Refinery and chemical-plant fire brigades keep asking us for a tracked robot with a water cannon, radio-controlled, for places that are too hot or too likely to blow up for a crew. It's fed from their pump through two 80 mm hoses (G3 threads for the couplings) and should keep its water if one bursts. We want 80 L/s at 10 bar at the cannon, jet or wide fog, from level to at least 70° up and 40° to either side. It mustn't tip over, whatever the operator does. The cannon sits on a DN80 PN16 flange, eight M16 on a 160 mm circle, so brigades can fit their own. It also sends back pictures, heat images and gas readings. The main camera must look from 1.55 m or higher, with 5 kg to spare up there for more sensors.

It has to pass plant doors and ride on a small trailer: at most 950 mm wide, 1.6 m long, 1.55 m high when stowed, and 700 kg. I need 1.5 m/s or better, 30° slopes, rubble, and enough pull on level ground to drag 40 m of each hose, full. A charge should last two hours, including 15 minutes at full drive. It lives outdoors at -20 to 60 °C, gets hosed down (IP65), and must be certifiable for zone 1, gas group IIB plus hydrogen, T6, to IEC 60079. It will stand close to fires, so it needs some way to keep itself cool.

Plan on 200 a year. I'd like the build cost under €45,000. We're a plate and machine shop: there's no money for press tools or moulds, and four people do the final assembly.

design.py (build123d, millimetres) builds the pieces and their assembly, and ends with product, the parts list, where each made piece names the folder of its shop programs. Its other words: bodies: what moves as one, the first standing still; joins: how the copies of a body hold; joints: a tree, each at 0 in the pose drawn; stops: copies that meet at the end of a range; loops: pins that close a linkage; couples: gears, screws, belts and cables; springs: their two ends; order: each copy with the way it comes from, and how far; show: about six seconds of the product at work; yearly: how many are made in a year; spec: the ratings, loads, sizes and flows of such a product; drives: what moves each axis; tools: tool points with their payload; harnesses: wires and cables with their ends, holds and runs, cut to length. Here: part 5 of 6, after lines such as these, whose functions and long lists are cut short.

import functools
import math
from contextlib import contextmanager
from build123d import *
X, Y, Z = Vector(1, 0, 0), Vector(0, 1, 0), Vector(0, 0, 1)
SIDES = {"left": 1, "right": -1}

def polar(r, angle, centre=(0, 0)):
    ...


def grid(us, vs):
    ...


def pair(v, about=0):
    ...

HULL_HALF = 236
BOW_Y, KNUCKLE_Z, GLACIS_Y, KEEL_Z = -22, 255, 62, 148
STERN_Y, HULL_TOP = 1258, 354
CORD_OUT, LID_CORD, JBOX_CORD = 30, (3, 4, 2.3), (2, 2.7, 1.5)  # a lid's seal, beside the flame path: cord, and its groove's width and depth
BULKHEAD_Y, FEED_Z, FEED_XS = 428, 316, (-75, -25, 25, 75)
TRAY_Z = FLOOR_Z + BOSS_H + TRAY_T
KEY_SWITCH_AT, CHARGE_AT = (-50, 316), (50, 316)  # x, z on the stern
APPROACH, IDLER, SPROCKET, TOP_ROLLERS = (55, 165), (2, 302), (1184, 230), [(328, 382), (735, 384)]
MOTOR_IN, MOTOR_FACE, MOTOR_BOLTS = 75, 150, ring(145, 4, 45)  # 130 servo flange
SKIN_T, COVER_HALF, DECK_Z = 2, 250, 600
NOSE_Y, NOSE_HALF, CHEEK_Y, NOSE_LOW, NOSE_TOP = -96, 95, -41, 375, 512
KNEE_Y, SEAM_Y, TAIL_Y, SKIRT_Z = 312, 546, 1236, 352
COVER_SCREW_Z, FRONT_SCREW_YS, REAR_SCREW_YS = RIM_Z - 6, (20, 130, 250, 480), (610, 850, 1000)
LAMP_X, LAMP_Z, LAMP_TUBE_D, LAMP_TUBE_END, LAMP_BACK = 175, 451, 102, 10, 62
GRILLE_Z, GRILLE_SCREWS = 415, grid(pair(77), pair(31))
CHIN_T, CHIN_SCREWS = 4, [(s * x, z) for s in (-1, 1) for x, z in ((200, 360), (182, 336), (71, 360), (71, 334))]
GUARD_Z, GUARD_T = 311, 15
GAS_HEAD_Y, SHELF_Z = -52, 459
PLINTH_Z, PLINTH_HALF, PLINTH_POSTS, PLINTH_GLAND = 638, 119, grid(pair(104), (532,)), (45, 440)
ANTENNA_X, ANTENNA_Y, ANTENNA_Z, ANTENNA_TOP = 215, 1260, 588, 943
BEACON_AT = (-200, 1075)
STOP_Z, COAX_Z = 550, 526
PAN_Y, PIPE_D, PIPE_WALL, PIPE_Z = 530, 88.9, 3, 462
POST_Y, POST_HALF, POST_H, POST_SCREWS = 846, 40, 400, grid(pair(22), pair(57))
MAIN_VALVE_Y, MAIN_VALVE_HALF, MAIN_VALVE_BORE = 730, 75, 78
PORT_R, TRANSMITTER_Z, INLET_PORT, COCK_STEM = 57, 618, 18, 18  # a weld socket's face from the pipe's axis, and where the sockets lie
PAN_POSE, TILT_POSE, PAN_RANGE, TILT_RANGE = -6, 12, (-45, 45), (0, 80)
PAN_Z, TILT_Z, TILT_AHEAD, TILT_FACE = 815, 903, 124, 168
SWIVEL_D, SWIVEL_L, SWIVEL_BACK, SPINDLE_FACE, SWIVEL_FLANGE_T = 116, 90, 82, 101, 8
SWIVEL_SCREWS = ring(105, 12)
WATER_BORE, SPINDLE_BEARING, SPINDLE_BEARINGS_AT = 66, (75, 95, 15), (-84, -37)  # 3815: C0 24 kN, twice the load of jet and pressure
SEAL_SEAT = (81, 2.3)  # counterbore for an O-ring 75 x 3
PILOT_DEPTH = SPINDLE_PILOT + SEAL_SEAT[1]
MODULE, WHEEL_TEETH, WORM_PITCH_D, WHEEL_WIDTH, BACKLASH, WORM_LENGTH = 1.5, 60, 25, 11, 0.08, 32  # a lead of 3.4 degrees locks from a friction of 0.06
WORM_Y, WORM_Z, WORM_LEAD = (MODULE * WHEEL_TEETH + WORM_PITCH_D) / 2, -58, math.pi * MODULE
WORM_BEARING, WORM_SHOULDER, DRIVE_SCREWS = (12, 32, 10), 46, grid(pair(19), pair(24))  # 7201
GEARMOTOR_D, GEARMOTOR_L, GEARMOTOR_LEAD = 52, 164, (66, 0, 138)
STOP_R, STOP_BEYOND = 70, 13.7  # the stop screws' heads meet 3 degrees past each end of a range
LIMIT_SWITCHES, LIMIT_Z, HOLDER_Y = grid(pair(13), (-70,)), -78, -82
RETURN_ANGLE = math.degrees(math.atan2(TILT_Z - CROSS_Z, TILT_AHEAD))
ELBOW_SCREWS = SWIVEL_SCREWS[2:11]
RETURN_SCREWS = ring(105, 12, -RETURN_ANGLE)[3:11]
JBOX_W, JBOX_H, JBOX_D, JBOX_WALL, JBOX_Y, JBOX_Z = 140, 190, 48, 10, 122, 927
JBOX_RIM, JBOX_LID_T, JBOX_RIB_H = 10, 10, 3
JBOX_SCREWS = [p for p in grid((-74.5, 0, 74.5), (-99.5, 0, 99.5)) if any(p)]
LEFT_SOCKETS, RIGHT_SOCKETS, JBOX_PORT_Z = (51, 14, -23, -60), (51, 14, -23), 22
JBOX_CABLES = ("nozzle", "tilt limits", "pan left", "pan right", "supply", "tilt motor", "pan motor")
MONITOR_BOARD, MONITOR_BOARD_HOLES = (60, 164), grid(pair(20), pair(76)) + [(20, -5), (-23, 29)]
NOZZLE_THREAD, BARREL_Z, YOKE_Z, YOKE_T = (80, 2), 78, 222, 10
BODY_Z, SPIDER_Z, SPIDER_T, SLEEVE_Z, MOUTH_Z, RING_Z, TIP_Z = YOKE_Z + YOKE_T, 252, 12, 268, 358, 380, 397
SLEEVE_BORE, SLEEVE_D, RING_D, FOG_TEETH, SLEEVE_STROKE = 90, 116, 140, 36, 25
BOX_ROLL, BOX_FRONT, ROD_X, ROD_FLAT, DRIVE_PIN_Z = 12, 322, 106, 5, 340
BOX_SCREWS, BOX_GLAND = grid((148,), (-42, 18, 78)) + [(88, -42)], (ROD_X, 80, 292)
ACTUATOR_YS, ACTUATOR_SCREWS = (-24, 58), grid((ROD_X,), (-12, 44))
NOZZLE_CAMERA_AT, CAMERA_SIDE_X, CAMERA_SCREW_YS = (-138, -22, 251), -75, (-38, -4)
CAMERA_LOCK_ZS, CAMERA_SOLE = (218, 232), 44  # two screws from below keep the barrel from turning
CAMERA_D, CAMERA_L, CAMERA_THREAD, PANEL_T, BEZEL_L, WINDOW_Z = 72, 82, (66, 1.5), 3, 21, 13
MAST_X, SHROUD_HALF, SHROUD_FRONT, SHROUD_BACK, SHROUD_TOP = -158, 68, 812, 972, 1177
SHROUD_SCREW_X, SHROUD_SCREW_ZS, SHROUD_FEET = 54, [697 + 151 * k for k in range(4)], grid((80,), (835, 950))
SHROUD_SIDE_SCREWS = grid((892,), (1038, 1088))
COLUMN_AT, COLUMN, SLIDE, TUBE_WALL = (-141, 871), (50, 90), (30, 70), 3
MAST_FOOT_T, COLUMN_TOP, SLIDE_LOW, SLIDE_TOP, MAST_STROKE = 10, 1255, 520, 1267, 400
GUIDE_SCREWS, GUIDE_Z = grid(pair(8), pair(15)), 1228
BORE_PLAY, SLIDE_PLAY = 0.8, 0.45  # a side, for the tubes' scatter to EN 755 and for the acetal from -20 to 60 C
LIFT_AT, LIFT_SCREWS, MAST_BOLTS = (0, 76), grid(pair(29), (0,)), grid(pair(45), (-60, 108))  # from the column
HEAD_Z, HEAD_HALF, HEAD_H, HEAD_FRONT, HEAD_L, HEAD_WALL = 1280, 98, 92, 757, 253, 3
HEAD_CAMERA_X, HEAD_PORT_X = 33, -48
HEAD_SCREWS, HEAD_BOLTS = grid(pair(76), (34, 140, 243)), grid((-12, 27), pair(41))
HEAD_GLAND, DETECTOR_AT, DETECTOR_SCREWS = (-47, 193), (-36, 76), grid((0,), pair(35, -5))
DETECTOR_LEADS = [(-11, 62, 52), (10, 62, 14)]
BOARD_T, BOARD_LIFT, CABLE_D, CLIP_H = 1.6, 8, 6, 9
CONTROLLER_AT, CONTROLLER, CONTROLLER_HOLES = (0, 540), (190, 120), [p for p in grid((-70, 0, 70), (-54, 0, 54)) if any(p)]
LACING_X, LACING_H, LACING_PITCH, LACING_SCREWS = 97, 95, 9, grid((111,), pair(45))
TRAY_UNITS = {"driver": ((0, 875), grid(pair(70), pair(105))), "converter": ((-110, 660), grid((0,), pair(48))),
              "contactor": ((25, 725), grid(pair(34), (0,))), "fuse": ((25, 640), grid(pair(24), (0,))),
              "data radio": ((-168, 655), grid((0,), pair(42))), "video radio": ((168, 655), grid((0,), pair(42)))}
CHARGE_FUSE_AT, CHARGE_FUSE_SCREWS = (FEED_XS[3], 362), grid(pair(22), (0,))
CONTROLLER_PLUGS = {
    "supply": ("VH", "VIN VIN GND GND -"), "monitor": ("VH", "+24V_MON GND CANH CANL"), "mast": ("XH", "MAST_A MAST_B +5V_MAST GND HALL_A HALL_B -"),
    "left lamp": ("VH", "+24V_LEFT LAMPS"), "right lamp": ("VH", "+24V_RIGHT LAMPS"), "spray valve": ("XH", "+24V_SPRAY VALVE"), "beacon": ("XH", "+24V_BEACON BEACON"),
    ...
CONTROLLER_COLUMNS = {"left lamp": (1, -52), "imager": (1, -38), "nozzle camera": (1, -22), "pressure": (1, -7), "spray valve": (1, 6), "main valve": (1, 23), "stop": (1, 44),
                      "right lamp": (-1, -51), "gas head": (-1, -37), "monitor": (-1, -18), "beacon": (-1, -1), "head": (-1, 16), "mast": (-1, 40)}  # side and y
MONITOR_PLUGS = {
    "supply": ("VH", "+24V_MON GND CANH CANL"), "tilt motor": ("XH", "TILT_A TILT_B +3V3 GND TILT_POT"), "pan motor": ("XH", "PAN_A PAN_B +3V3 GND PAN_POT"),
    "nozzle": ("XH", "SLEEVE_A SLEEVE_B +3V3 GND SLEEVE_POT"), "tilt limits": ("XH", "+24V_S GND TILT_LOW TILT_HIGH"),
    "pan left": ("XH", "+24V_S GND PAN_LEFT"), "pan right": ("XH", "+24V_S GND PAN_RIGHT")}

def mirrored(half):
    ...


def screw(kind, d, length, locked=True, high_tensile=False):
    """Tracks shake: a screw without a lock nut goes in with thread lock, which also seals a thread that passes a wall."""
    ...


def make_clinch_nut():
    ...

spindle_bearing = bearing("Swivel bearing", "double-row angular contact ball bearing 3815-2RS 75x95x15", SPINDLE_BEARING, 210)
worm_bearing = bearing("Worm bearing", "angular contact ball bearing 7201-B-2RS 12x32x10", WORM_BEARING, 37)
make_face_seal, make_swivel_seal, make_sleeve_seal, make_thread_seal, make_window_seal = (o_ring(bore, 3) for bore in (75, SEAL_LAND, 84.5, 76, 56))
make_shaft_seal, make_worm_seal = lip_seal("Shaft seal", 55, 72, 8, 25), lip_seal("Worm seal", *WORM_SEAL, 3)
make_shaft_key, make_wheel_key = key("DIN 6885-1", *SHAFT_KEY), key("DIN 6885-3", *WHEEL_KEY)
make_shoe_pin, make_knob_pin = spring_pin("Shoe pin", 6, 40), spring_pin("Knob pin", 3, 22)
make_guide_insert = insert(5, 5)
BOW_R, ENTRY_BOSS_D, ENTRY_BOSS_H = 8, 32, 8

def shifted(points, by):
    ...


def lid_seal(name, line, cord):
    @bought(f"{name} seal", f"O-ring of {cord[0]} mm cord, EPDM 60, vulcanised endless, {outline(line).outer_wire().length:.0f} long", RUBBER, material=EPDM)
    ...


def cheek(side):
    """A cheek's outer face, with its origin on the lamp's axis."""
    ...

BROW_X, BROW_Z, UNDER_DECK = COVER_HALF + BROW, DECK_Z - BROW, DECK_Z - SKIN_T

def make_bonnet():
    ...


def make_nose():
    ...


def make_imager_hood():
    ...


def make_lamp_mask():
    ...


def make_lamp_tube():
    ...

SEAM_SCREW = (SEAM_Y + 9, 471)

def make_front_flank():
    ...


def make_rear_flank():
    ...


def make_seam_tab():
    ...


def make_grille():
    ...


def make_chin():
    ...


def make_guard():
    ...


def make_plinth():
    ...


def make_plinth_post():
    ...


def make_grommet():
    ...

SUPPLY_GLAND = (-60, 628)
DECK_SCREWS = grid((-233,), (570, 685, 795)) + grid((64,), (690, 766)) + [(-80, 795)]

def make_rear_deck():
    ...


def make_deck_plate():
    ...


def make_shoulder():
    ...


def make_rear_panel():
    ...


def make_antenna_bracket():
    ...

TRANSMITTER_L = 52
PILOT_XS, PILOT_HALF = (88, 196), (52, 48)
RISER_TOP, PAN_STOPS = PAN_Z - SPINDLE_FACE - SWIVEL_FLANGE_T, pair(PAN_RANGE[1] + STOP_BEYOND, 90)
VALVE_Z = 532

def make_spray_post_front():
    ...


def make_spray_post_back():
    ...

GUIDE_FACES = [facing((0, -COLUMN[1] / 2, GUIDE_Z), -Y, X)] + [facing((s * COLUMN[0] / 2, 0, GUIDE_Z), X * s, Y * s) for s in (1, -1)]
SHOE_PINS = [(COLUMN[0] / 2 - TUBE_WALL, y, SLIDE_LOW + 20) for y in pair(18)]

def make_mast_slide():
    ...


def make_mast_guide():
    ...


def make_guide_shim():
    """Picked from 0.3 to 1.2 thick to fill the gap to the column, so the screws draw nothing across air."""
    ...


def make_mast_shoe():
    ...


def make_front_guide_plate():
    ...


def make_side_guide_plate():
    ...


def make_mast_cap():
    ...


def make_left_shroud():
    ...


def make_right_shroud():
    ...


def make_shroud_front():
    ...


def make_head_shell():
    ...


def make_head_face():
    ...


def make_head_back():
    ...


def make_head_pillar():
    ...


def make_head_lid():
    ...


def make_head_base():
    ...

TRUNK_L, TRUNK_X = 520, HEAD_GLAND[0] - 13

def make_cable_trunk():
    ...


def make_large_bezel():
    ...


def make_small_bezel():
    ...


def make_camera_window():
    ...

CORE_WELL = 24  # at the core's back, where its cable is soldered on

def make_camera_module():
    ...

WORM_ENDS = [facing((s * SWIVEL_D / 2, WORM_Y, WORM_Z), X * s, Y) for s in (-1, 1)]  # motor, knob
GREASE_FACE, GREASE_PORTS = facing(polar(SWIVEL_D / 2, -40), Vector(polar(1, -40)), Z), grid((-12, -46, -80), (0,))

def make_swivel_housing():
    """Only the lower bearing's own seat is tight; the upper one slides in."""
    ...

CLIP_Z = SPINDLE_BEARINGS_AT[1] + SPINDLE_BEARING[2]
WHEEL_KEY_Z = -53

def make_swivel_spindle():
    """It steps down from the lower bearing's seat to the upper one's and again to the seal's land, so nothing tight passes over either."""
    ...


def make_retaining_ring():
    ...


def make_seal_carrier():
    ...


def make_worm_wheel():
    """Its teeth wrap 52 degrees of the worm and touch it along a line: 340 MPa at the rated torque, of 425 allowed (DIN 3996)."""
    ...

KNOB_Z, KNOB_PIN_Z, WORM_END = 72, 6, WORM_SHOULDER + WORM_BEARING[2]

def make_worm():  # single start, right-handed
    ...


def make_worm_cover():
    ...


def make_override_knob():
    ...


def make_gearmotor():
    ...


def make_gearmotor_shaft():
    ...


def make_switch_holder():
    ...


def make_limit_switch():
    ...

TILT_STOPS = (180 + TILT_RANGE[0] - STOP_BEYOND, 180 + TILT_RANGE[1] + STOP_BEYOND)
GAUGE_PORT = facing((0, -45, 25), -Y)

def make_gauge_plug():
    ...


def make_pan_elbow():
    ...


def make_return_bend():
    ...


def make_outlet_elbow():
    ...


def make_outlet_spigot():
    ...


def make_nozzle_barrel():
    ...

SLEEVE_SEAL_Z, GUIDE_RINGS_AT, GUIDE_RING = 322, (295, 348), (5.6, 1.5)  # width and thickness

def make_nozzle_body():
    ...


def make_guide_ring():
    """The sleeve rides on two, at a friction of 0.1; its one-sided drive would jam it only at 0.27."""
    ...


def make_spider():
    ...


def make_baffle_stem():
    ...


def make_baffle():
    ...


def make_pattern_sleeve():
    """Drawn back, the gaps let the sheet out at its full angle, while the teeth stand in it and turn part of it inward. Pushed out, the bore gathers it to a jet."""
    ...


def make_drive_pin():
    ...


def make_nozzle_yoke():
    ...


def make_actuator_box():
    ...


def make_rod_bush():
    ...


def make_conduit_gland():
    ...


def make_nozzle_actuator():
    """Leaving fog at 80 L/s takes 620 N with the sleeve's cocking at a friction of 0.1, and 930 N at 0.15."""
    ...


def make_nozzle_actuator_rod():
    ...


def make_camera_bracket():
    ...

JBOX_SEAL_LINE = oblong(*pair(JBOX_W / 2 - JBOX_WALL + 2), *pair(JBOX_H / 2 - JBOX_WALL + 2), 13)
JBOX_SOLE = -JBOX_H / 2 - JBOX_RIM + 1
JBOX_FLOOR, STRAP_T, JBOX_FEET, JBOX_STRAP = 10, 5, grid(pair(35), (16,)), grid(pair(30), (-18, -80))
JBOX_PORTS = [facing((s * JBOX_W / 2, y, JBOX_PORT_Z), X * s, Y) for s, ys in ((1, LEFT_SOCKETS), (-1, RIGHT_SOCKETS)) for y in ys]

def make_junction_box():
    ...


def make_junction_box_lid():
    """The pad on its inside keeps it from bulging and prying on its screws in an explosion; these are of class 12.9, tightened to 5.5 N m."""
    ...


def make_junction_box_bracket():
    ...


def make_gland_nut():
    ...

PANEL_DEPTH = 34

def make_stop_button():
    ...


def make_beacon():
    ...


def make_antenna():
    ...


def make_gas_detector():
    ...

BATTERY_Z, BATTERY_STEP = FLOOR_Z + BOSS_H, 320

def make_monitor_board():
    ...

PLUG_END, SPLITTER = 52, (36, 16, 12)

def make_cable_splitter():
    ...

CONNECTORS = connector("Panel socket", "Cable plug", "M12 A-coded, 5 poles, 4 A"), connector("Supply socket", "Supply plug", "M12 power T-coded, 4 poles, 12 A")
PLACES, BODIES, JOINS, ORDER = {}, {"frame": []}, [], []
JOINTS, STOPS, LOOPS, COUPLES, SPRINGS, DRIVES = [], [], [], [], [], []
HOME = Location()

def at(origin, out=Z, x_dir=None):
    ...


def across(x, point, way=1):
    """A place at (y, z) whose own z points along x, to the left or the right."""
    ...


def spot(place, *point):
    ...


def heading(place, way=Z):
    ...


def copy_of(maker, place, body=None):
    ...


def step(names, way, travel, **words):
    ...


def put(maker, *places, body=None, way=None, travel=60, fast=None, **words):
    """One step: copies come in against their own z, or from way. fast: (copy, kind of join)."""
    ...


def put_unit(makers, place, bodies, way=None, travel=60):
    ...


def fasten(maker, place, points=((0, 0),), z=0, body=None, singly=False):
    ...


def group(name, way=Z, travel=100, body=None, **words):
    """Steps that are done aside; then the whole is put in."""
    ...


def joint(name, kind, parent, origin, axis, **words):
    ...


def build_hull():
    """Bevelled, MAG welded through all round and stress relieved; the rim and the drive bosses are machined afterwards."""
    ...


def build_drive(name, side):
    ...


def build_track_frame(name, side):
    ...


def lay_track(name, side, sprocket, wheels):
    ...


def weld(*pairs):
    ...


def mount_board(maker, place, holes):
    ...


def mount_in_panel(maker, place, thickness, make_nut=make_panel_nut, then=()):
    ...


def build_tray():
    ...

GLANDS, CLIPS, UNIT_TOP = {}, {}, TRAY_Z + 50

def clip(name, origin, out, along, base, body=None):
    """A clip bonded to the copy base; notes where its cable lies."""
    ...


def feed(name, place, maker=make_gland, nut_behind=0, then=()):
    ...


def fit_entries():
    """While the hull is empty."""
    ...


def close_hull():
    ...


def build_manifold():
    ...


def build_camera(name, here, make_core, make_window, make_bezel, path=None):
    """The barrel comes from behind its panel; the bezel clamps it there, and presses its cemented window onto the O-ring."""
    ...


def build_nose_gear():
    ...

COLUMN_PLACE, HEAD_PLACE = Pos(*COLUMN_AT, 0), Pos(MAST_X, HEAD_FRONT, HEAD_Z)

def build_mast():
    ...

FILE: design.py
def build_head():
    with group("mast slide", Z, 760, "mast"):
        slide = put(make_mast_slide, COLUMN_PLACE)
        put(make_mast_cap, COLUMN_PLACE * Pos(0, 0, SLIDE_TOP), fast=(slide, "weld"))
        with group("mast guide", -Z, 760, "frame"):
            bush = put(make_mast_guide, COLUMN_PLACE)
            for face in GUIDE_FACES:
                put(make_guide_insert, *[COLUMN_PLACE * face.location * Pos(*q, -TUBE_WALL - BORE_PLAY) for q in GUIDE_SCREWS], travel=8, fast=(bush, "press"))  # knurled and melted in
                put(make_guide_shim, COLUMN_PLACE * face.location * Pos(0, 0, -TUBE_WALL), travel=8)
        put(make_mast_shoe, COLUMN_PLACE, way=-Z)
        put(make_shoe_pin, *[COLUMN_PLACE * at((0, y, z), X) for _, y, z in SHOE_PINS], fast=(slide, "press"))
    fasten(screw("Cap", 8, 25), COLUMN_PLACE, [LIFT_AT], HEAD_Z - HEAD_WALL, "mast")
    for face, maker in zip(GUIDE_FACES, (make_front_guide_plate, make_side_guide_plate, make_side_guide_plate)):
        put(maker, COLUMN_PLACE * face.location, travel=10)
        fasten(screw("Button", 5, 12), COLUMN_PLACE * face.location, GUIDE_SCREWS, 3)
    below = HEAD_PLACE * Pos(0, 0, -HEAD_WALL) * Rot(0, 180, 0)
    with group("head base", Z, TRUNK_L + 20, "mast"):
        base = put(make_head_base, HEAD_PLACE)
        trunk = put(make_cable_trunk, HEAD_PLACE * at((TRUNK_X, HEAD_GLAND[1], -HEAD_WALL), X, -Z), way=-Z, fast=(base, "weld"))
        for name, z in (("trunk", 8.5), ("trunk middle", 258.5)):
            clip(name, spot(HEAD_PLACE, TRUNK_X + SKIN_T, HEAD_GLAND[1], z - TRUNK_L), X, Z, trunk)
        put(make_gas_detector, HEAD_PLACE * Pos(*DETECTOR_AT))
        fasten(screw("Button", 4, 10), below * Pos(-DETECTOR_AT[0], DETECTOR_AT[1]), DETECTOR_SCREWS)
        put(make_head_pillar, *[HEAD_PLACE * Pos(*q) * Rot(0, 0, 30) for q in HEAD_SCREWS])
        fasten(screw("Button", 4, 10), below, HEAD_SCREWS)
        feed("head base", below * Pos(-HEAD_GLAND[0], HEAD_GLAND[1]), nut_behind=HEAD_WALL)
    fasten(screw("Button", 6, 12), COLUMN_PLACE, HEAD_BOLTS, HEAD_Z, "mast")
    with group("head shell", body="mast"):
        shell = put(make_head_shell, HEAD_PLACE)
        put(make_head_face, HEAD_PLACE, way=-Y, fast=(shell, "weld"))
        put(make_head_back, HEAD_PLACE * at((0, HEAD_L, 0), -Y), way=Y, fast=(shell, "weld"))
        build_camera("head camera", HEAD_PLACE * at((HEAD_CAMERA_X, 0, HEAD_H / 2 - 2), -Y), make_camera_module, make_camera_window, make_large_bezel, [Y * 60, Z * -100])
    put(make_head_lid, HEAD_PLACE * Pos(0, 0, HEAD_H), body="mast")
    fasten(screw("Button", 4, 10), HEAD_PLACE, HEAD_SCREWS, HEAD_H + 1.5, "mast")


def flank_screws(ys, z=COVER_SCREW_Z, length=12):
    for side in SIDES.values():
        put(screw("Button", 5, length), *[across(side * COVER_HALF, (y, z), side) for y in ys], travel=14)


def build_rear_cover():
    """It slides on from behind, past mast and spray pipe, with the monitor and the head in place."""
    back = lambda x, z: at((x, TAIL_Y + SKIN_T, z), Y)
    with group("rear cover", Y, 800):
        deck = put(make_rear_deck, HOME)
        put(make_clinch_nut, *[at((*q, UNDER_DECK), -Z) for q in shifted(mirrored(SHROUD_FEET), (MAST_X, 0)) + shifted(POST_SCREWS, (0, POST_Y)) + DECK_SCREWS], fast=(deck, "press"))
        flanks = [put(make_rear_flank, across(side * (COVER_HALF - SKIN_T / 2), (0, 0)), way=-Z, fast=(deck, "weld")) for side in SIDES.values()]
        panel = put(make_rear_panel, at((0, TAIL_Y + SKIN_T, 0), -Y), way=Y, fast=(deck, "weld"))
        weld(*[(panel, flank) for flank in flanks])
        put(make_shoulder, HOME, fast=(deck, "weld"))
        put(make_antenna_bracket, *[Pos(x, ANTENNA_Y, ANTENNA_Z) for x in pair(ANTENNA_X)], way=Y, fast=(panel, "weld"))
        put(make_grommet, *[back(x, COAX_Z) for x in pair(ANTENNA_X)], travel=10)
        mount_in_panel(make_stop_button, back(0, STOP_Z), SKIN_T)
        mount_in_panel(make_beacon, Pos(*BEACON_AT, DECK_Z), SKIN_T)
        for k, (stop_y, beacon_y) in enumerate(((825, 800), (1060, 950)), 1):
            clip(f"stop tail {k}", (45, stop_y, UNDER_DECK), -Z, Y, deck)
            clip(f"beacon tail {k}", (SKIN_T - COVER_HALF, beacon_y, 550), X, Y, flanks[1])
        for side in SIDES.values():
            mount_in_panel(make_antenna, Pos(side * ANTENNA_X, ANTENNA_Y, ANTENNA_Z), 3, make_gland_nut)
    flank_screws(REAR_SCREW_YS)
    with group("deck plate", path=[Z * 20, Y * 10, X * -360]):
        put(make_deck_plate, Pos(0, 0, DECK_Z))
        feed("supply", Pos(*SUPPLY_GLAND, DECK_Z + SKIN_T), nut_behind=SKIN_T)
    fasten(screw("Button", 5, 8), HOME, DECK_SCREWS, DECK_Z + SKIN_T)
    front, screws = at((MAST_X, SHROUD_FRONT, 0), -Y), grid(pair(SHROUD_SCREW_X), SHROUD_SCREW_ZS)
    for (name, side), maker, path in zip(SIDES.items(), (make_left_shroud, make_right_shroud), ([Z * 5, X * 55, Y * 450], [Z * 5, X * -260])):
        wall = at((MAST_X + side * SHROUD_HALF, 0, 0), X * side, Y * side)
        blanked = [(side * y, z) for y, z in SHROUD_SIDE_SCREWS]
        with group(f"{name} shroud", path=path):
            half = put(maker, Pos(MAST_X, 0, 0))
            put(make_clinch_nut, *[wall * Pos(*q, -SKIN_T) * Rot(180, 0, 0) for q in blanked], fast=(half, "press"))
            fasten(screw("Button", 5, 8), wall, blanked)
            if side < 0:
                with group("shroud front", X, 130):
                    panel = put(make_shroud_front, front * Pos(0, 0, -2 * SKIN_T))
                    put(make_clinch_nut, *[front * Pos(*q, -2 * SKIN_T) * Rot(180, 0, 0) for q in screws], fast=(panel, "press"))
                fasten(screw("Button", 5, 8), front, [q for q in screws if q[0] < 0])
    fasten(screw("Button", 5, 8), front, [q for q in screws if q[0] > 0])
    fasten(screw("Button", 5, 8), Pos(MAST_X, 0, 0), mirrored(SHROUD_FEET), DECK_Z + SKIN_T)


def build_front_cover():
    grille, bow = at((0, NOSE_Y, GRILLE_Z), -Y), at((0, BOW_Y, 0), -Y)
    with group("front cover", -Y, 700):
        bonnet = put(make_bonnet, HOME)
        with group("nose", -Y):
            nose = put(make_nose, HOME)
            put(make_clinch_nut, *[grille * Pos(*q, -SKIN_T) * Rot(180, 0, 0) for q in GRILLE_SCREWS], fast=(nose, "press"))
            put(make_lamp_tube, *[at((s * LAMP_X, LAMP_TUBE_END, LAMP_Z), -Y, X * s) for s in SIDES.values()], way=Y, fast=(nose, "weld"))
        weld((nose, bonnet))
        for side in SIDES.values():
            flank = put(make_front_flank, across(side * (COVER_HALF - SKIN_T / 2), (0, 0)), way=-Z, fast=(bonnet, "weld"))
            weld((flank, nose))
            put(make_seam_tab, at((side * (COVER_HALF - SKIN_T), *SEAM_SCREW), X * side, Y), way=X * -side, fast=(flank, "weld"))
        put(make_imager_hood, HOME, fast=(bonnet, "weld"))
        put(make_plinth_post, *[Pos(*q, DECK_Z) for q in PLINTH_POSTS], fast=(bonnet, "weld"))
        for side in SIDES.values():
            put(make_lamp_mask, cheek(side).location * Pos(0, 0, 0.5) * Rot(0, 90 - 90 * side, 0), way=-Y, fast=(nose, "glue"))
        put(make_grille, grille)
        fasten(screw("Button", 5, 8), grille, GRILLE_SCREWS, 3)
    with group("plinth", path=[Z * 38, Y * -300]):  # the camera's tail is drawn up through the bonnet first
        clip("plinth", (-80, 456, PLINTH_Z), Z, -X, put(make_plinth, HOME))
        put(make_grommet, Pos(*PLINTH_GLAND, PLINTH_Z), travel=10)
    fasten(screw("Button", 5, 12), HOME, PLINTH_POSTS, PLINTH_Z)
    flank_screws(FRONT_SCREW_YS)
    flank_screws(SEAM_SCREW[:1], SEAM_SCREW[1], 8)
    with group("chin", -Z, 80):
        chin = put(make_chin, bow)
        put(make_guard, Pos(0, BOW_Y - CHIN_T, GUARD_Z), way=-Y, fast=(chin, "weld"))
    fasten(screw("Button", 5, 10), bow, CHIN_SCREWS, CHIN_T)


PAN_PLACE = Pos(0, PAN_Y, PAN_Z) * Rot(0, 0, PAN_POSE)
TILT_PLACE = PAN_PLACE * at((-TILT_FACE, -TILT_AHEAD, TILT_Z - PAN_Z), -X, Z)
NOZZLE_PLACE = PAN_PLACE * Pos(0, -TILT_AHEAD, TILT_Z - PAN_Z) * Rot(90 - TILT_POSE, 0, 0)
BOX_PLACE = NOZZLE_PLACE * Rot(0, 0, BOX_ROLL)
JBOX_PLACE = PAN_PLACE * at((0, JBOX_Y, JBOX_Z - PAN_Z), -Y)
SPLITTER_PLACE = TILT_PLACE * at((-SWIVEL_D / 2, 12, -24), -X, Z)
MOTOR_PLACES, PLUGGED, make_stop_screw = {}, [], screw("Cap", 8, 10)

def build_swivel(name, here, outer, inner, pose, lead_turn):
    """The housing with its worm drive on the body outer; the spindle with its wheel, turned by pose, on the body inner."""
    up, worm_body, spun = heading(here), f"{name} worm", here * Rot(0, 0, pose)
    worm_place = here * at((0, WORM_Y, WORM_Z), X, Y) * Rot(0, 0, pose * WHEEL_TEETH)
    housing = put(make_swivel_housing, here)
    fasten(make_stop_screw, here * at((0, STOP_R, -SWIVEL_L), -Z))
    fasten(screw("Button", 5, 8), here * GREASE_FACE.location, GREASE_PORTS)
    lower = put_unit(spindle_bearing, here * Pos(0, 0, SPINDLE_BEARINGS_AT[0]), (inner, outer), travel=100)
    spindle = put(make_swivel_spindle, spun, body=inner, way=-up, travel=100)  # a tube backs the inner ring
    put(make_wheel_key, spun * at((SPINDLE_BEARING[0] / 2 - 2.5, 0, WHEEL_KEY_Z), X, Z), body=inner, path=[heading(spun, X) * 4, up * 80])
    gear = put(make_worm_wheel, spun * Pos(0, 0, WORM_Z), body=inner, travel=90)
    upper = put_unit(spindle_bearing, here * Pos(0, 0, SPINDLE_BEARINGS_AT[1]), (inner, outer))
    JOINS.extend([ring_, seat, how] for rings, how in ((lower, "press"), (upper, "glue")) for ring_, seat in zip(rings, (spindle, housing)))  # retaining compound
    put(make_retaining_ring, here * Pos(0, 0, CLIP_Z), body=inner, fast=(spindle, "snap"))
    with group(f"{name} seals", up, 40):
        carrier = put(make_seal_carrier, here)
        put(make_swivel_seal, here * Pos(0, 0, -11.5), way=-up, travel=20, fast=(carrier, "press"))  # O-rings grip by their own squeeze
        put(make_face_seal, here * Pos(0, 0, -SEAL_SEAT[1] / 2), travel=20)
    worm = put(make_worm, worm_place, body=worm_body, travel=120, lead=WORM_LEAD, at=worm_place.position)
    for turn in (0, 180):
        rings = put_unit(worm_bearing, worm_place * Rot(turn, 0, 0) * Pos(0, 0, WORM_SHOULDER), (worm_body, outer))
        JOINS.extend([[rings[0], worm, "press"], [rings[1], housing, "press"]])
    motor_end, knob_end = (here * end.location for end in WORM_ENDS)
    MOTOR_PLACES[name] = motor_end * Rot(0, 0, lead_turn)
    halves = [copy_of(make_gearmotor, MOTOR_PLACES[name]), copy_of(make_gearmotor_shaft, motor_end * Rot(0, 0, -pose * WHEEL_TEETH), worm_body)]
    step(halves, heading(motor_end), 20)
    with group(f"{name} worm cover", heading(knob_end), 60):
        cover = put(make_worm_cover, knob_end)
        put(make_worm_seal, knob_end, way=-heading(knob_end), travel=10, fast=(cover, "press"))
    for end in (motor_end, knob_end):
        fasten(screw("Cap", 4, 16), end, DRIVE_SCREWS, 8)
    knob = put(make_override_knob, worm_place * Pos(0, 0, KNOB_Z), body=worm_body)
    pin = put(make_knob_pin, worm_place * at((0, 0, KNOB_Z + KNOB_PIN_Z), X), body=worm_body, travel=24, fast=(worm, "press"))
    JOINS.append([pin, knob, "press"])
    with group(f"{name} switches", heading(here, -Y), 30):
        put(make_switch_holder, here * Pos(0, 0, LIMIT_Z))
        put(make_limit_switch, *[here * Pos(*q, LIMIT_Z) for q in LIMIT_SWITCHES])
    fasten(screw("Cap", 4, 30), here * at((0, HOLDER_Y, LIMIT_Z + 5), -Y))
    joint(worm_body, "hinge", outer, worm_place.position, heading(worm_place))
    COUPLES.append({"follows": worm_body, "drive": name, "ratio": WHEEL_TEETH * (-1 if name == outer else 1), "between": [worm, gear]})
    DRIVES.append({"joint": name, "by": halves, "rated": 65, "peak": 83, "speed": 12,  # the peak is at the bridge's limit of 3.2 A
                   "brake": True})


def build_nozzle():
    ahead = heading(NOZZLE_PLACE)
    put(make_thread_seal, NOZZLE_PLACE * Pos(0, 0, BARREL_Z + 2), body="tilt", fast=("Outlet spigot-1", "press"))  # stretched into the relief
    with group("nozzle", ahead, 30, "tilt"):  # barrel and body are screwed home with thread lock; the yoke is levelled before the body clamps it
        barrel = put(make_nozzle_barrel, NOZZLE_PLACE)
        clip("yoke", spot(BOX_PLACE, 72, 10, YOKE_Z), -ahead, heading(BOX_PLACE, Y), put(make_nozzle_yoke, NOZZLE_PLACE * Pos(0, 0, YOKE_Z)))
        put(make_thread_seal, NOZZLE_PLACE * Pos(0, 0, BODY_Z + 2), fast=(barrel, "press"))
        with group("nozzle body", ahead, 30):
            body = put(make_nozzle_body, NOZZLE_PLACE)
            put(make_spider, NOZZLE_PLACE * Pos(0, 0, SPIDER_Z), way=-ahead, fast=(body, "glue"))  # retaining compound; the shoulder takes the water's thrust
            put(make_baffle_stem, NOZZLE_PLACE, travel=100)
            fasten(screw("Cap", 8, 25), NOZZLE_PLACE * Pos(0, 0, SPIDER_Z) * Rot(180, 0, 0))
            put(make_sleeve_seal, NOZZLE_PLACE * Pos(0, 0, SLEEVE_SEAL_Z))
            put(make_guide_ring, *[NOZZLE_PLACE * Pos(0, 0, z) for z in GUIDE_RINGS_AT], in_place="wound")
        put(make_pattern_sleeve, BOX_PLACE, body="sleeve", travel=110)
        put(make_baffle, NOZZLE_PLACE)
        fasten(screw("Cap", 8, 50), NOZZLE_PLACE, z=TIP_Z)
        halves = put_unit((make_nozzle_actuator, make_nozzle_actuator_rod), BOX_PLACE, (None, "sleeve"), heading(BOX_PLACE, X))
        put(screw("Cap", 6, 20), *[BOX_PLACE * at((*q, YOKE_Z), -Z) for q in ACTUATOR_SCREWS], travel=25)
        with group("actuator box", ahead, 160):
            box = put(make_actuator_box, BOX_PLACE)
            put(make_rod_bush, BOX_PLACE * Pos(ROD_X, 0, BOX_FRONT), fast=(box, "snap"))
            feed("actuator box", BOX_PLACE * at(BOX_GLAND, Y), make_conduit_gland)
        fasten(screw("Cap", 5, 16), BOX_PLACE, BOX_SCREWS, BODY_Z + 6)
        put(make_drive_pin, BOX_PLACE * at((0, 0, DRIVE_PIN_Z), X), body="sleeve", way=heading(BOX_PLACE, Y), travel=100)
        fasten(screw("Cap", 8, 65), BOX_PLACE * at((ROD_X + ROD_FLAT, 0, DRIVE_PIN_Z), X), body="sleeve")
        put(make_camera_bracket, NOZZLE_PLACE, way=heading(NOZZLE_PLACE, -X))
        put(screw("Button", 5, 12), *[NOZZLE_PLACE * at((CAMERA_SIDE_X - PANEL_T, y, YOKE_Z + YOKE_T / 2), -X) for y in CAMERA_SCREW_YS], travel=14)
        build_camera("nozzle camera", NOZZLE_PLACE * Pos(NOZZLE_CAMERA_AT), make_camera_module, make_camera_window, make_small_bezel)
        lock = screw("Cap", 4, 10)  # their tips bear on the barrel, and their heads stand clear
        put(lock, *[NOZZLE_PLACE * at((NOZZLE_CAMERA_AT[0], NOZZLE_CAMERA_AT[1] - CAMERA_D / 2 - lock.length, z), -Y) for z in CAMERA_LOCK_ZS], travel=12)
    joint("sleeve", "slide", "tilt", spot(NOZZLE_PLACE, 0, 0, SLEEVE_SEAL_Z), ahead, range=[0, SLEEVE_STROKE])
    STOPS.extend({"joint": "sleeve", "at": end, "between": halves[::-1]} for end in (0, SLEEVE_STROKE))
    DRIVES.append({"joint": "sleeve", "by": halves, "rated": 1000, "peak": 1400, "speed": 5, "brake": True})


def build_monitor():
    right, bolt = heading(TILT_PLACE), screw("Cap", 5, 16)
    joint("pan", "hinge", "frame", spot(PAN_PLACE, 0, 0, WORM_Z), Z, range=[end - PAN_POSE for end in PAN_RANGE])
    joint("tilt", "hinge", "pan", spot(TILT_PLACE, 0, 0, WORM_Z), right, range=[end - TILT_POSE for end in TILT_RANGE])
    put(make_face_seal, Pos(0, PAN_Y, PAN_Z - SPINDLE_FACE - PILOT_DEPTH + SEAL_SEAT[1] / 2), travel=20)
    with group("pan swivel", body="pan"):
        build_swivel("pan", PAN_PLACE, "pan", "frame", -PAN_POSE, 90)
    fasten(bolt, at((0, PAN_Y, RISER_TOP), -Z), SWIVEL_SCREWS, singly=True)
    clip("pan", spot(PAN_PLACE, SWIVEL_D / 2, 13, -14), heading(PAN_PLACE, X), heading(PAN_PLACE, (0, -0.8, 0.6)), "Swivel housing-1", "pan")
    lower, upper = PAN_PLACE * Rot(0, 0, 180), TILT_PLACE * Rot(0, 0, 90 + RETURN_ANGLE)
    outlet = NOZZLE_PLACE * at((SPINDLE_FACE - TILT_FACE, 0, 0), X, Z)
    with group("waterway", body="pan"):
        first = put(make_pan_elbow, lower)
        put(make_return_bend, upper, fast=(first, "weld"))
    fasten(bolt, lower, ELBOW_SCREWS, SWIVEL_FLANGE_T, "pan")
    with group("tilt swivel", heading(PAN_PLACE, -Y), 150, "pan"):
        build_swivel("tilt", TILT_PLACE, "pan", "tilt", TILT_POSE, -90)
        with group("outlet", -right, 40, "tilt"):
            bend = put(make_outlet_elbow, outlet)
            put(make_outlet_spigot, NOZZLE_PLACE, fast=(bend, "weld"))
            put(make_stop_screw, *[outlet * at(polar(STOP_R, angle), -Z) for angle in TILT_STOPS], travel=12)
            put(make_face_seal, outlet * Pos(0, 0, PILOT_DEPTH - SEAL_SEAT[1] / 2), way=right, travel=20)
        fasten(bolt, outlet, ELBOW_SCREWS, SWIVEL_FLANGE_T, "tilt")
    fasten(bolt, upper, RETURN_SCREWS, SWIVEL_FLANGE_T, "pan")
    put(make_gauge_plug, upper * GAUGE_PORT.location, body="pan", travel=12)
    put(make_cable_splitter, SPLITTER_PLACE, body="pan", travel=10, fast=("Swivel housing-2", "glue"))
    build_nozzle()
    with group("junction box", heading(PAN_PLACE, Y), 40, "pan"):
        put(make_junction_box, JBOX_PLACE)
        mount_board(make_monitor_board, JBOX_PLACE * Pos(0, 0, JBOX_FLOOR), MONITOR_BOARD_HOLES)
        sockets = [put(CONNECTORS[name == "supply"][0], JBOX_PLACE * port.location) for name, port in zip(JBOX_CABLES, JBOX_PORTS)]
        with group("junction box lid", heading(JBOX_PLACE), 60):
            cover = put(make_junction_box_lid, JBOX_PLACE * Pos(0, 0, JBOX_D))
            put(lid_seal("Junction box", JBOX_SEAL_LINE, JBOX_CORD), JBOX_PLACE * Pos(0, 0, JBOX_D), way=-heading(JBOX_PLACE), fast=(cover, "glue"))
        fasten(screw("Cap", 5, 20, high_tensile=True), JBOX_PLACE, JBOX_SCREWS, JBOX_D + JBOX_LID_T)
        put(make_junction_box_bracket, PAN_PLACE, way=-Z)
        put(screw("Cap", 6, 12), *[JBOX_PLACE * at((x, JBOX_SOLE - STRAP_T, z), -Y) for x, z in JBOX_FEET], travel=20)
    put(screw("Cap", 6, 12), *[PAN_PLACE * at((x, SWIVEL_BACK + STRAP_T, z), Y) for x, z in JBOX_STRAP], body="pan", travel=14)
    for name, port, socket_ in zip(JBOX_CABLES, JBOX_PORTS, sockets):
        PLUGGED.append((socket_, put(CONNECTORS[name == "supply"][1], JBOX_PLACE * port.location, body="pan", travel=20)))


build_hull()
fit_entries()
build_tray()
SPROCKETS = {name: build_drive(name, side) for name, side in SIDES.items()}
close_hull()
build_manifold()
build_nose_gear()
build_mast()
build_head()
build_monitor()
build_rear_cover()
build_front_cover()
with group("spray post", Z, 450):
    put(make_spray_post_front, Pos(0, POST_Y, DECK_Z))
    put(make_spray_post_back, Pos(0, POST_Y, DECK_Z) * Rot(0, 0, 180), way=Y)
fasten(screw("Button", 5, 8), Pos(0, POST_Y, DECK_Z), POST_SCREWS, SKIN_T)
for name, side in SIDES.items():
    lay_track(name, side, SPROCKETS[name], build_track_frame(name, side))

HARNESSES, DRESSED, CONDUIT = [], {"dressed": True}, {"cover": "conduit 7"}
INLINE_PAIR = "M12 4 flameproof Ex d"
MONITOR_AMPS = 6.15  # pan and tilt 2.5 each, sleeve 1, logic and switches
COLOURS = "brown blue white black grey pink red violet green yellow orange clear".split()
FREE_LENGTHS = {  # from hold to hold
    "Battery plus": (96, 200), "Charge link": (59,), "Battery minus": (96, 365), "Converter plus": (85,), "Converter minus": (100,),
    "Controller supply": (105,), "Contactor coil": (170,), "Driver bus": (235,), "Key": (100, 505, 339), "Charge": (60, 505, 339), "Left motor phases": (140,),
    "Left encoder and brake": (140,), "Video radio": (240,), "Left antenna": (195, 420, 405), "Right motor phases": (140,), "Right encoder and brake": (140,),
    "Data radio": (235,), "Right antenna": (195, 525, 300), "Left lamp": (64, 185, 265, 225), "Right lamp": (64, 180, 265, 225), "Imager": (69, 165, 295, 310, 41.5),
    "Gas head": (69, 160, 295, 320), "Spray valve": (71, 160, 488), "Stop": (64, 160, 305), "Stop tail": (63, 238, 165), "Pressure": (69, 190, 485), "Main valve": (69, 185, 195),
    "Beacon": (71, 180, 225), "Beacon tail": (89, 152, 155), "Mast": (71, 185, 305, 180),
    "Head": (69, 155, 525, 170, 170, 126, 450, 250, 251, 90), "Head camera": (295, 40.5), "Nozzle camera": (69, 160, 370),
    "Nozzle camera loop": (240, 16, 560, 22, 41.5),
    "Monitor": (62, 155, 305, 22, 690), "Box link, nozzle": (29,), "Box link, tilt limits": (29,), "Box link, pan left": (29,), "Box link, pan right": (29,),
    "Box link, supply": (26,), "Box link, tilt motor": (29,), "Box link, pan motor": (29,), "Tilt motor": (473,), "Pan motor": (415,), "Pan right limit": (460,),
    "Pan left limit": (494,), "Nozzle actuator": (313, 500, 16, 230, 28, 30.5), "Tilt limits": (637,), "Tilt low limit": (175,), "Tilt high limit": (215,),
}


def end(copy, by, origin, out, **words):
    return {"on": copy, "by": by, "at": origin, "out": out, **words}


def socket(name, board="Controller board-1", plugs=CONTROLLER_PLUGS):
    """A socket of a board, and the nets of its pins."""
    return {"board": board, "ref": f"J{list(plugs).index(name) + 1}", "fitted_in_place": True, "keyed": "marker sleeve and cut length"}, plugs[name][1].removesuffix(" -").split()


def harness(name, after, first, last, way, **words):
    """Runs from end a to end b, by way of holds, points, and the manner in which a run is laid."""
    lengths, holds = iter(FREE_LENGTHS[name]), {}
    runs = [{"via": ["a", next(lengths)]}]
    for item in [*way, "b"]:
        if not isinstance(item, dict):
            runs[-1]["via"].append(item)
        elif "at" in item:
            hold = f"h{len(holds) + 1}"
            holds[hold] = item
            runs[-1]["via"].append(hold)
            runs.append({"via": [hold, next(lengths)]})
        else:
            runs[-1].update(item)
    HARNESSES.append({"name": name, "after": after, "ends": {"a": first, "b": last}, "holds": holds, "runs": runs, **words})


def beyond(hold, distance):
    """Where a conduit ends, next to a hold; nothing grips the cable there."""
    return {"at": hold["at"] + hold["along"] * distance, "along": hold["along"]}


def cores(nets, amps):
    """The first two cores carry the load; in the monitor's hybrid cable they are thicker."""
    return [[net, str(k + 1), str(k + 1), COLOURS[k] + " 0.75 mm2" * (k < 2 and nets[0] == "+24V_MON"), amps if k < 2 else 0.02] for k, net in enumerate(nets)]


def cable(name, after, kind, amps, first, nets, last, *way, d=CABLE_D):
    harness(name, after, first, last, way, cables=[{"kind": kind, "d": d, "from": "a", "to": "b", **({"cores": cores(nets, amps)} if nets else {"amps": amps})}])


def wires(name, after, size, colours, amps, first, nets, last, *way):
    harness(name, after, first, last, way, wires=[[net, f"a.{k + 1}", f"b.{k + 1}", f"{size} {colours[k]}", amps if k < 2 or "phases" in name or net == "GND" else 0.02] for k, net in enumerate(nets)])


def wire_hull(after):
    stud = lambda copy, x, y, out, z=UNIT_TOP: end(copy, "ring M8", (x, y, z), out, row=Z, **({"after": "@battery"} if copy == "Battery-1" else {}))
    minus, plus, driver, converter_top = *FEED_XS[1:3], "Traction driver-1", TRAY_Z + 40
    heavy = lambda name, colour, net, first, last, *way: wires(name, after, "35 mm2", [f"{colour} silicone"], 144, first, [net], last, *way)
    heavy("Battery plus", "red", "+48V_BAT", stud("Battery-1", plus, BATTERY_STEP + 18, Y, FEED_Z - 4), stud("Main fuse-1", plus, 622, -Y), GLANDS["plus"])
    heavy("Battery minus", "black", "0V", stud("Battery-1", minus, BATTERY_STEP + 18, Y, FEED_Z - 4), stud(driver, minus, 792, -Y), GLANDS["minus"])
    wires("Converter plus", after, "1.5 mm2", ["red"], 7, end("Main fuse-1", "ferrule", (8, 660, 210), -X), ["+48V_AUX"], end("Converter-1", "ferrule", (-80, 670, 200), X))
    wires("Converter minus", after, "1.5 mm2", ["black"], 7, end(driver, "ferrule", (-50, 778, 200), -Y), ["0V"], end("Converter-1", "ferrule", (-80, 690, 200), X))
    wires("Controller supply", after, "AWG16", ["red", "red", "black", "black"], 5.6, *socket("supply"), end("Converter-1", "ferrule", (-100, 630, converter_top), Z, row=X, pitch=6), (-68, 610, 238))
    wires("Contactor coil", after, "AWG22", ["orange", "blue"], 0.2, *socket("contactor"), end("Contactor-1", "lead", (52, 715, 195), X, row=Z, pitch=3), (50, 600, 212), (68, 670, 198))
    cable("Driver bus", after, "3x0.25 screened twisted cable", 0.05, *socket("driver"), end(driver, "Micro-Fit 3", (-18, 778, 188), -Y, row=X), (2, 606, 232), (-14, 660, 228), (-18, 725, 192), d=4.5)
    fuse_x, fuse_y = CHARGE_FUSE_AT
    wires("Charge link", "@battery", "1.5 mm2", ["red", "black"], 8, end("Battery-1", "lead", (fuse_x + 60, BATTERY_STEP, FEED_Z + 4), Y, row=Z, pitch=5), ["CHARGE_BAT", "0V"],
          end("Charge fuse-1", "ferrule", (fuse_x + 16, fuse_y - 8, FEED_Z + 4), X, row=Z, pitch=5))
    for name, copy, (x, z), source, kind, amps, nets in (
            ("key", "Key switch-1", KEY_SWITCH_AT, end("Battery-1", "M8 2", (FEED_XS[0], BATTERY_STEP, FEED_Z), Y), "2x0.5 cable", 0.1, ["KEY", "KEY_RETURN"]),
            ("charge", "Charging socket-1", CHARGE_AT, end("Charge fuse-1", "ferrule", (fuse_x, fuse_y + 20, FEED_Z), Y, row=X, pitch=5), "2x1 cable", 8, ["CHARGE", "0V"])):
        cable(name.capitalize(), after, kind, amps, {**source, "after": "@battery"}, nets, end(copy, "ferrule", (x, STERN_Y + ENTRY_BOSS_H - PANEL_DEPTH, z), -Y, row=X, pitch=6),
              GLANDS[name], (0.6 * source["at"][0], 720, 285), CLIPS[name])
    for k, (name, side) in enumerate(SIDES.items(), 1):
        motor, box_x, box_z, radio = f"Track motor stator-{k}", side * (HULL_HALF - MOTOR_IN - 22), SPROCKET[1] + 74, "video radio" if side > 0 else "data radio"
        wires(f"{name.capitalize()} motor phases", after, "16 mm2", ["yellow silicone", "green silicone", "blue silicone"], 72,
              end(driver, "ferrule", (side * 55, 950, UNIT_TOP), Z, row=Y, pitch=12), [f"{phase}{k}" for phase in "UVW"], end(motor, "ferrule", (box_x, 1000, box_z), X * -side, row=Y, pitch=12))
        cable(f"{name.capitalize()} encoder and brake", after, "12x0.14 screened cable", 0.8, end(driver, "Micro-Fit 2x6", (side * 55, 840, UNIT_TOP), Z, row=Y, keyed="cut length"),
              [f"{net}{k}" for net in "BRAKE_P BRAKE_N ENC_5V ENC_0V A_P A_N B_P B_N INDEX HALL_U HALL_V HALL_W".split()], end(motor, "lead", (box_x, 800, box_z), X * -side))
        unit, (x, y), top = f"{radio.capitalize()}-1", TRAY_UNITS[radio][0], TRAY_Z + 24
        cable(radio.capitalize(), after, "4x0.25 screened cable", 0.35, *socket(radio), end(unit, "JST XH 4", (x, y + 20, top), Z, row=X), (side * 112, 634, 272), d=5)
        cable(f"{name.capitalize()} antenna", after, "coax LMR-240", 0.1, end(unit, "SMA", (x, y - 22, top), Z, fitted_in_place=True), None,
              end(f"Antenna-{k}", "SMA", (side * ANTENNA_X, ANTENNA_Y, ANTENNA_Z - 10), -Z, after=f"Antenna-{k}"), GLANDS[f"{name} antenna"], (side * 218, 635, 458), (side * 228, 800, 430),
              CLIPS[f"{name} antenna"], (side * 218, 1140, 470), (side * ANTENNA_X, 1200, COAX_Z - 4), (side * ANTENNA_X, TAIL_Y, COAX_Z))

def wire_deck(after):
    def outward(name, kind, amps, last, *way, below=()):
        side, y = CONTROLLER_COLUMNS[name]
        tie = {"tie": f"Lacing bar-{1 + (side < 0)}", "at": (side * (LACING_X - CABLE_D / 2 - 0.1), CONTROLLER_AT[1] + LACING_PITCH * round(y / LACING_PITCH), TRAY_Z + LACING_H - 8), "along": Z}
        cable(name.capitalize(), after, kind, amps, *socket(name), {"after": last.get("drawn", last.get("on")), **last}, tie, *below, GLANDS[name], *way)

    def camera(copy, name):
        gland_ = GLANDS[f"{name} barrel"]
        return end(copy, "lead", gland_["at"] - gland_["along"] * (17.5 + CORE_WELL), gland_["along"]), {**gland_, "along": -gland_["along"]}

    for k, (name, side) in enumerate(SIDES.items(), 1):
        outward(f"{name} lamp", "2x0.75 cable", 0.65, end(f"Headlamp-{k}", "lead", (side * LAMP_X, LAMP_BACK, LAMP_Z), Y), (side * 198, 430, 450), CLIPS[f"{name} lamp"])
    core, entry = camera("Thermal imager-1", "imager")
    outward("imager", "4x0.25 screened cable", 0.15, core, (150, 425, 455), CLIPS["imager"], entry)
    outward("gas head", "4x0.25 screened cable", 0.1, end("Gas head-1", "lead", (0, GAS_HEAD_Y + 25, SHELF_Z - 30), Y), (-150, 425, 455), CLIPS["gas head"], (-4, 40, SHELF_Z - 30))
    outward("spray valve", "2x0.34 cable", 0.35, end("Spray valve-1", "lead", (62, POST_Y, VALVE_Z + 27), X), (155, 590, 530), (140, 790, 562))
    outward("pressure", "2x0.34 screened cable", 0.02, end("Pressure transmitter-1", "lead", (0, PAN_Y - PORT_R - TRANSMITTER_L, TRANSMITTER_Z), -Y), (205, 490, 510), (130, 440, 520), (30, 392, 515), (0, 384, 575))
    outward("main valve", "4x0.34 screened cable", 0.85, end("Main valve-1", "lead", (180, MAIN_VALVE_Y - PILOT_HALF[0], PIPE_Z + 30), -Y), below=[(150, 570, 305)])
    for name, kind, amps, unit, place, way in (  # they part under the deck plate, so the rear cover comes off with its own cables
            ("stop", "2x0.75 cable", 0.2, end("Emergency stop button-1", "lead", (0, TAIL_Y + SKIN_T - PANEL_DEPTH, STOP_Z), -Y), (40, 725, 580), [(150, 605, 500), (95, 630, 570)]),
            ("beacon", "2x0.34 cable", 0.05, end("Beacon-1", "lead", (*BEACON_AT, DECK_Z - PANEL_DEPTH), -Z), (-212, 680, 560), [(-205, 560, 490)])):
        parting = {"by": INLINE_PAIR, "at": place, "body": "frame", "after": "@rear cover", "fitted_in_place": True, "keyed": "cut length"}
        outward(name, kind, amps, {**parting, "out": -Y, "mates": f"{name.capitalize()} tail.a"}, *way)
        cable(f"{name.capitalize()} tail", CLIPS["beacon tail 2"]["by"], kind, amps, {**parting, "out": Y, "mates": f"{name.capitalize()}.b"}, socket(name)[1], unit, CLIPS[f"{name} tail 1"], CLIPS[f"{name} tail 2"])
    outward("mast", "6x0.34 cable", 1.7, end("Mast actuator-1", "lead", spot(COLUMN_PLACE, 21, LIFT_AT[1], 430), X), (-145, 630, 450), CLIPS["mast"], (-72, 915, 420))
    down = GLANDS["head base"]
    trunk, onward = (end("Gas detector-1", "lead", spot(HEAD_PLACE * Pos(*DETECTOR_AT), *q), Y) for q in DETECTOR_LEADS)
    outward("head", "6x0.25 screened robot cable", 0.3, trunk,
            (-172, 620, 500), (-176, 850, 530), CLIPS["column foot"], CLIPS["column middle"], CLIPS["column top"], (-175, COLUMN_AT[1], 1028), CLIPS["loop"],
            (-177, 836, 770), (-190, 893, 685), CLIPS["trunk"], CLIPS["trunk middle"], {**down, "along": Z})
    core, entry = camera("Camera module-1", "head camera")
    pads = {**core, "by": "solder", "row": X, "pitch": 2.5, "after": "Camera module-1"}  # inside the flameproof barrel
    cable("Head camera", "@head shell", "4x0.25 screened cable", 0.15, onward, ["+24V_HEAD", "GND", "VIDEO_3", "GND"], pads, spot(HEAD_PLACE, 6, 185, 30), entry)
    core, entry = camera("Camera module-2", "nozzle camera")
    slope = Vector(1, -1, -1.5).normalized()
    parting = {"by": INLINE_PAIR, "at": (110, 385, 535), "body": "frame", "after": "@plinth", "fitted_in_place": True}  # it draws up through the grommet
    outward("nozzle camera", "4x0.25 screened robot cable", 0.15, {**parting, "out": slope, "mates": "Nozzle camera loop.a"}, (190, 440, 490), (205, 350, 470), (175, 325, 460))
    cable("Nozzle camera loop", "@plinth", "4x0.25 screened robot cable", 0.15, {**parting, "out": -slope, "mates": "Nozzle camera.b"}, socket("nozzle camera")[1], core,
          (*PLINTH_GLAND, PLINTH_Z), (5, 446, 662), CLIPS["plinth"], beyond(CLIPS["plinth"], 16), CONDUIT, (-196, 443, 682), (-273, 384, 780), (-190, 325, 850), beyond(entry, -22), entry)
    outward("monitor", "4x0.34 screened robot cable", MONITOR_AMPS, box_plug(4), (-135, 555, 480), (-75, 618, 530), GLANDS["supply"], beyond(GLANDS["supply"], 22), CONDUIT,
            (-115, 612, 686), (-222, 590, 640), (-300, 615, 720), (-225, 640, 850), (-170, 647, 945))


def box_plug(k):
    port = JBOX_PLACE * JBOX_PORTS[k].location
    return end(PLUGGED[k][0], "M12 power 4" if JBOX_CABLES[k] == "supply" else "M12 5", spot(port, 0, 0, PLUG_END), heading(port), drawn=PLUGGED[k][1], fitted_in_place=True,
               keyed="marker sleeve and cut length")


def wire_monitor(after):
    stage = lambda *points: [spot(PAN_PLACE, x, y, z - PAN_Z) for x, y, z in points]
    nets = lambda name: MONITOR_PLUGS[name][1].split()
    for k, name in enumerate(JBOX_CABLES):
        port = JBOX_PLACE * JBOX_PORTS[k].location
        wires(f"Box link, {name}", PLUGGED[-1][0], "AWG18" if name == "supply" else "AWG22", COLOURS, {"supply": MONITOR_AMPS, "tilt motor": 2.5, "pan motor": 2.5, "nozzle": 1}.get(name, 0.02),
              *socket(name, "Monitor board-1", MONITOR_PLUGS), end(PLUGGED[k][0], "lead", spot(port, 0, 0, -10), -heading(port), row=Z if k < len(LEFT_SOCKETS) else -Z, pitch=2.2))
    lead = lambda k, name: end(f"Gearmotor-{k}", "lead", spot(MOTOR_PLACES[name], *GEARMOTOR_LEAD), heading(MOTOR_PLACES[name], X))
    cable("Tilt motor", after, "5x0.5 cable", 2.5, box_plug(5), nets("tilt motor"), lead(2, "tilt"), DRESSED, *stage((-165, 96, 925), (-235, 78, 850), (-292, 50, 750), (-258, -15, 678), (-205, -64, 703)))
    cable("Pan motor", after, "5x0.5 cable", 2.5, box_plug(6), nets("pan motor"), lead(1, "pan"), DRESSED, *stage((-165, 100, 890), (-235, 88, 825), (-275, 68, 735), (-255, 58, 650), (-198, 55, 648)))
    loop = lambda k: stage((160 - 5 * k, 99, JBOX_Z + LEFT_SOCKETS[k] - 30 + 3 * k), (156 - 5 * k, 88, 802 + 4 * k), (112, 55, 783 + 6 * k), (76 + 4 * k, 5 + 4 * k, 822),
                           (60 + 4 * k, -26 + 4 * k, 888), (30, -58, 904 + 6 * k))
    switch = lambda k, place: end(f"Limit switch-{k + 1}", "lead", spot(place, *LIMIT_SWITCHES[k % 2], LIMIT_Z + 40), heading(place))
    for k, name in enumerate(("pan right", "pan left")):
        cable(f"{name.capitalize()} limit", after, "3x0.34 cable", 0.02, box_plug(3 - k), nets(name), switch(k, PAN_PLACE), DRESSED, *loop(3 - k), *stage((LIMIT_SWITCHES[k][0] / 2 - 4, -72, 880)), d=5)
    entry = GLANDS["actuator box"]
    inward = {**entry, "along": -entry["along"]}
    cable("Nozzle actuator", after, "5x0.34 flex cable", 1, box_plug(0), nets("nozzle"), end("Nozzle actuator-1", "lead", spot(BOX_PLACE, ROD_X, ACTUATOR_YS[1], BOX_GLAND[2]), entry["along"]),
          *loop(0)[:2], *stage((100, 62, 796)), CLIPS["pan"], *stage((62, -85, 885), (66, -190, 845), (72, -290, 850)), CLIPS["yoke"], beyond(CLIPS["yoke"], 16), CONDUIT,
          spot(BOX_PLACE, 78, 110, 208), spot(BOX_PLACE, 92, 160, 250), beyond(inward, -28), inward)
    splice = lambda x, y: end("Cable splitter-1", "mould", spot(SPLITTER_PLACE, x, y, SPLITTER[2] / 2), heading(SPLITTER_PLACE, X * math.copysign(1, x)))
    cable("Tilt limits", after, "4x0.34 cable", 0.04, box_plug(1), nets("tilt limits"), splice(-SPLITTER[0] / 2, 0), DRESSED,
          *loop(1), *stage((10, -78, 870), (5, -108, 822), (-40, -112, 810), (-84, -112, 811)), d=5)
    for k, name in enumerate(("low", "high")):
        cable(f"Tilt {name} limit", after, "3x0.14 cable", 0.02, splice(SPLITTER[0] / 2, 6 * k - 3), nets("tilt limits")[:2] + [nets("tilt limits")[2 + k]], switch(2 + k, TILT_PLACE),
              *stage((-185 - 10 * k, -150, 838), (-175 - 12 * k, -194, 875 + 15 * k)), d=3.5)


wire_hull(CLIPS["charge"]["by"])
wire_deck("@tray")  # both bays are still empty: one hand works through a window of the bulkhead, the other from the drive hatch
wire_monitor(PLUGGED[-1][1])
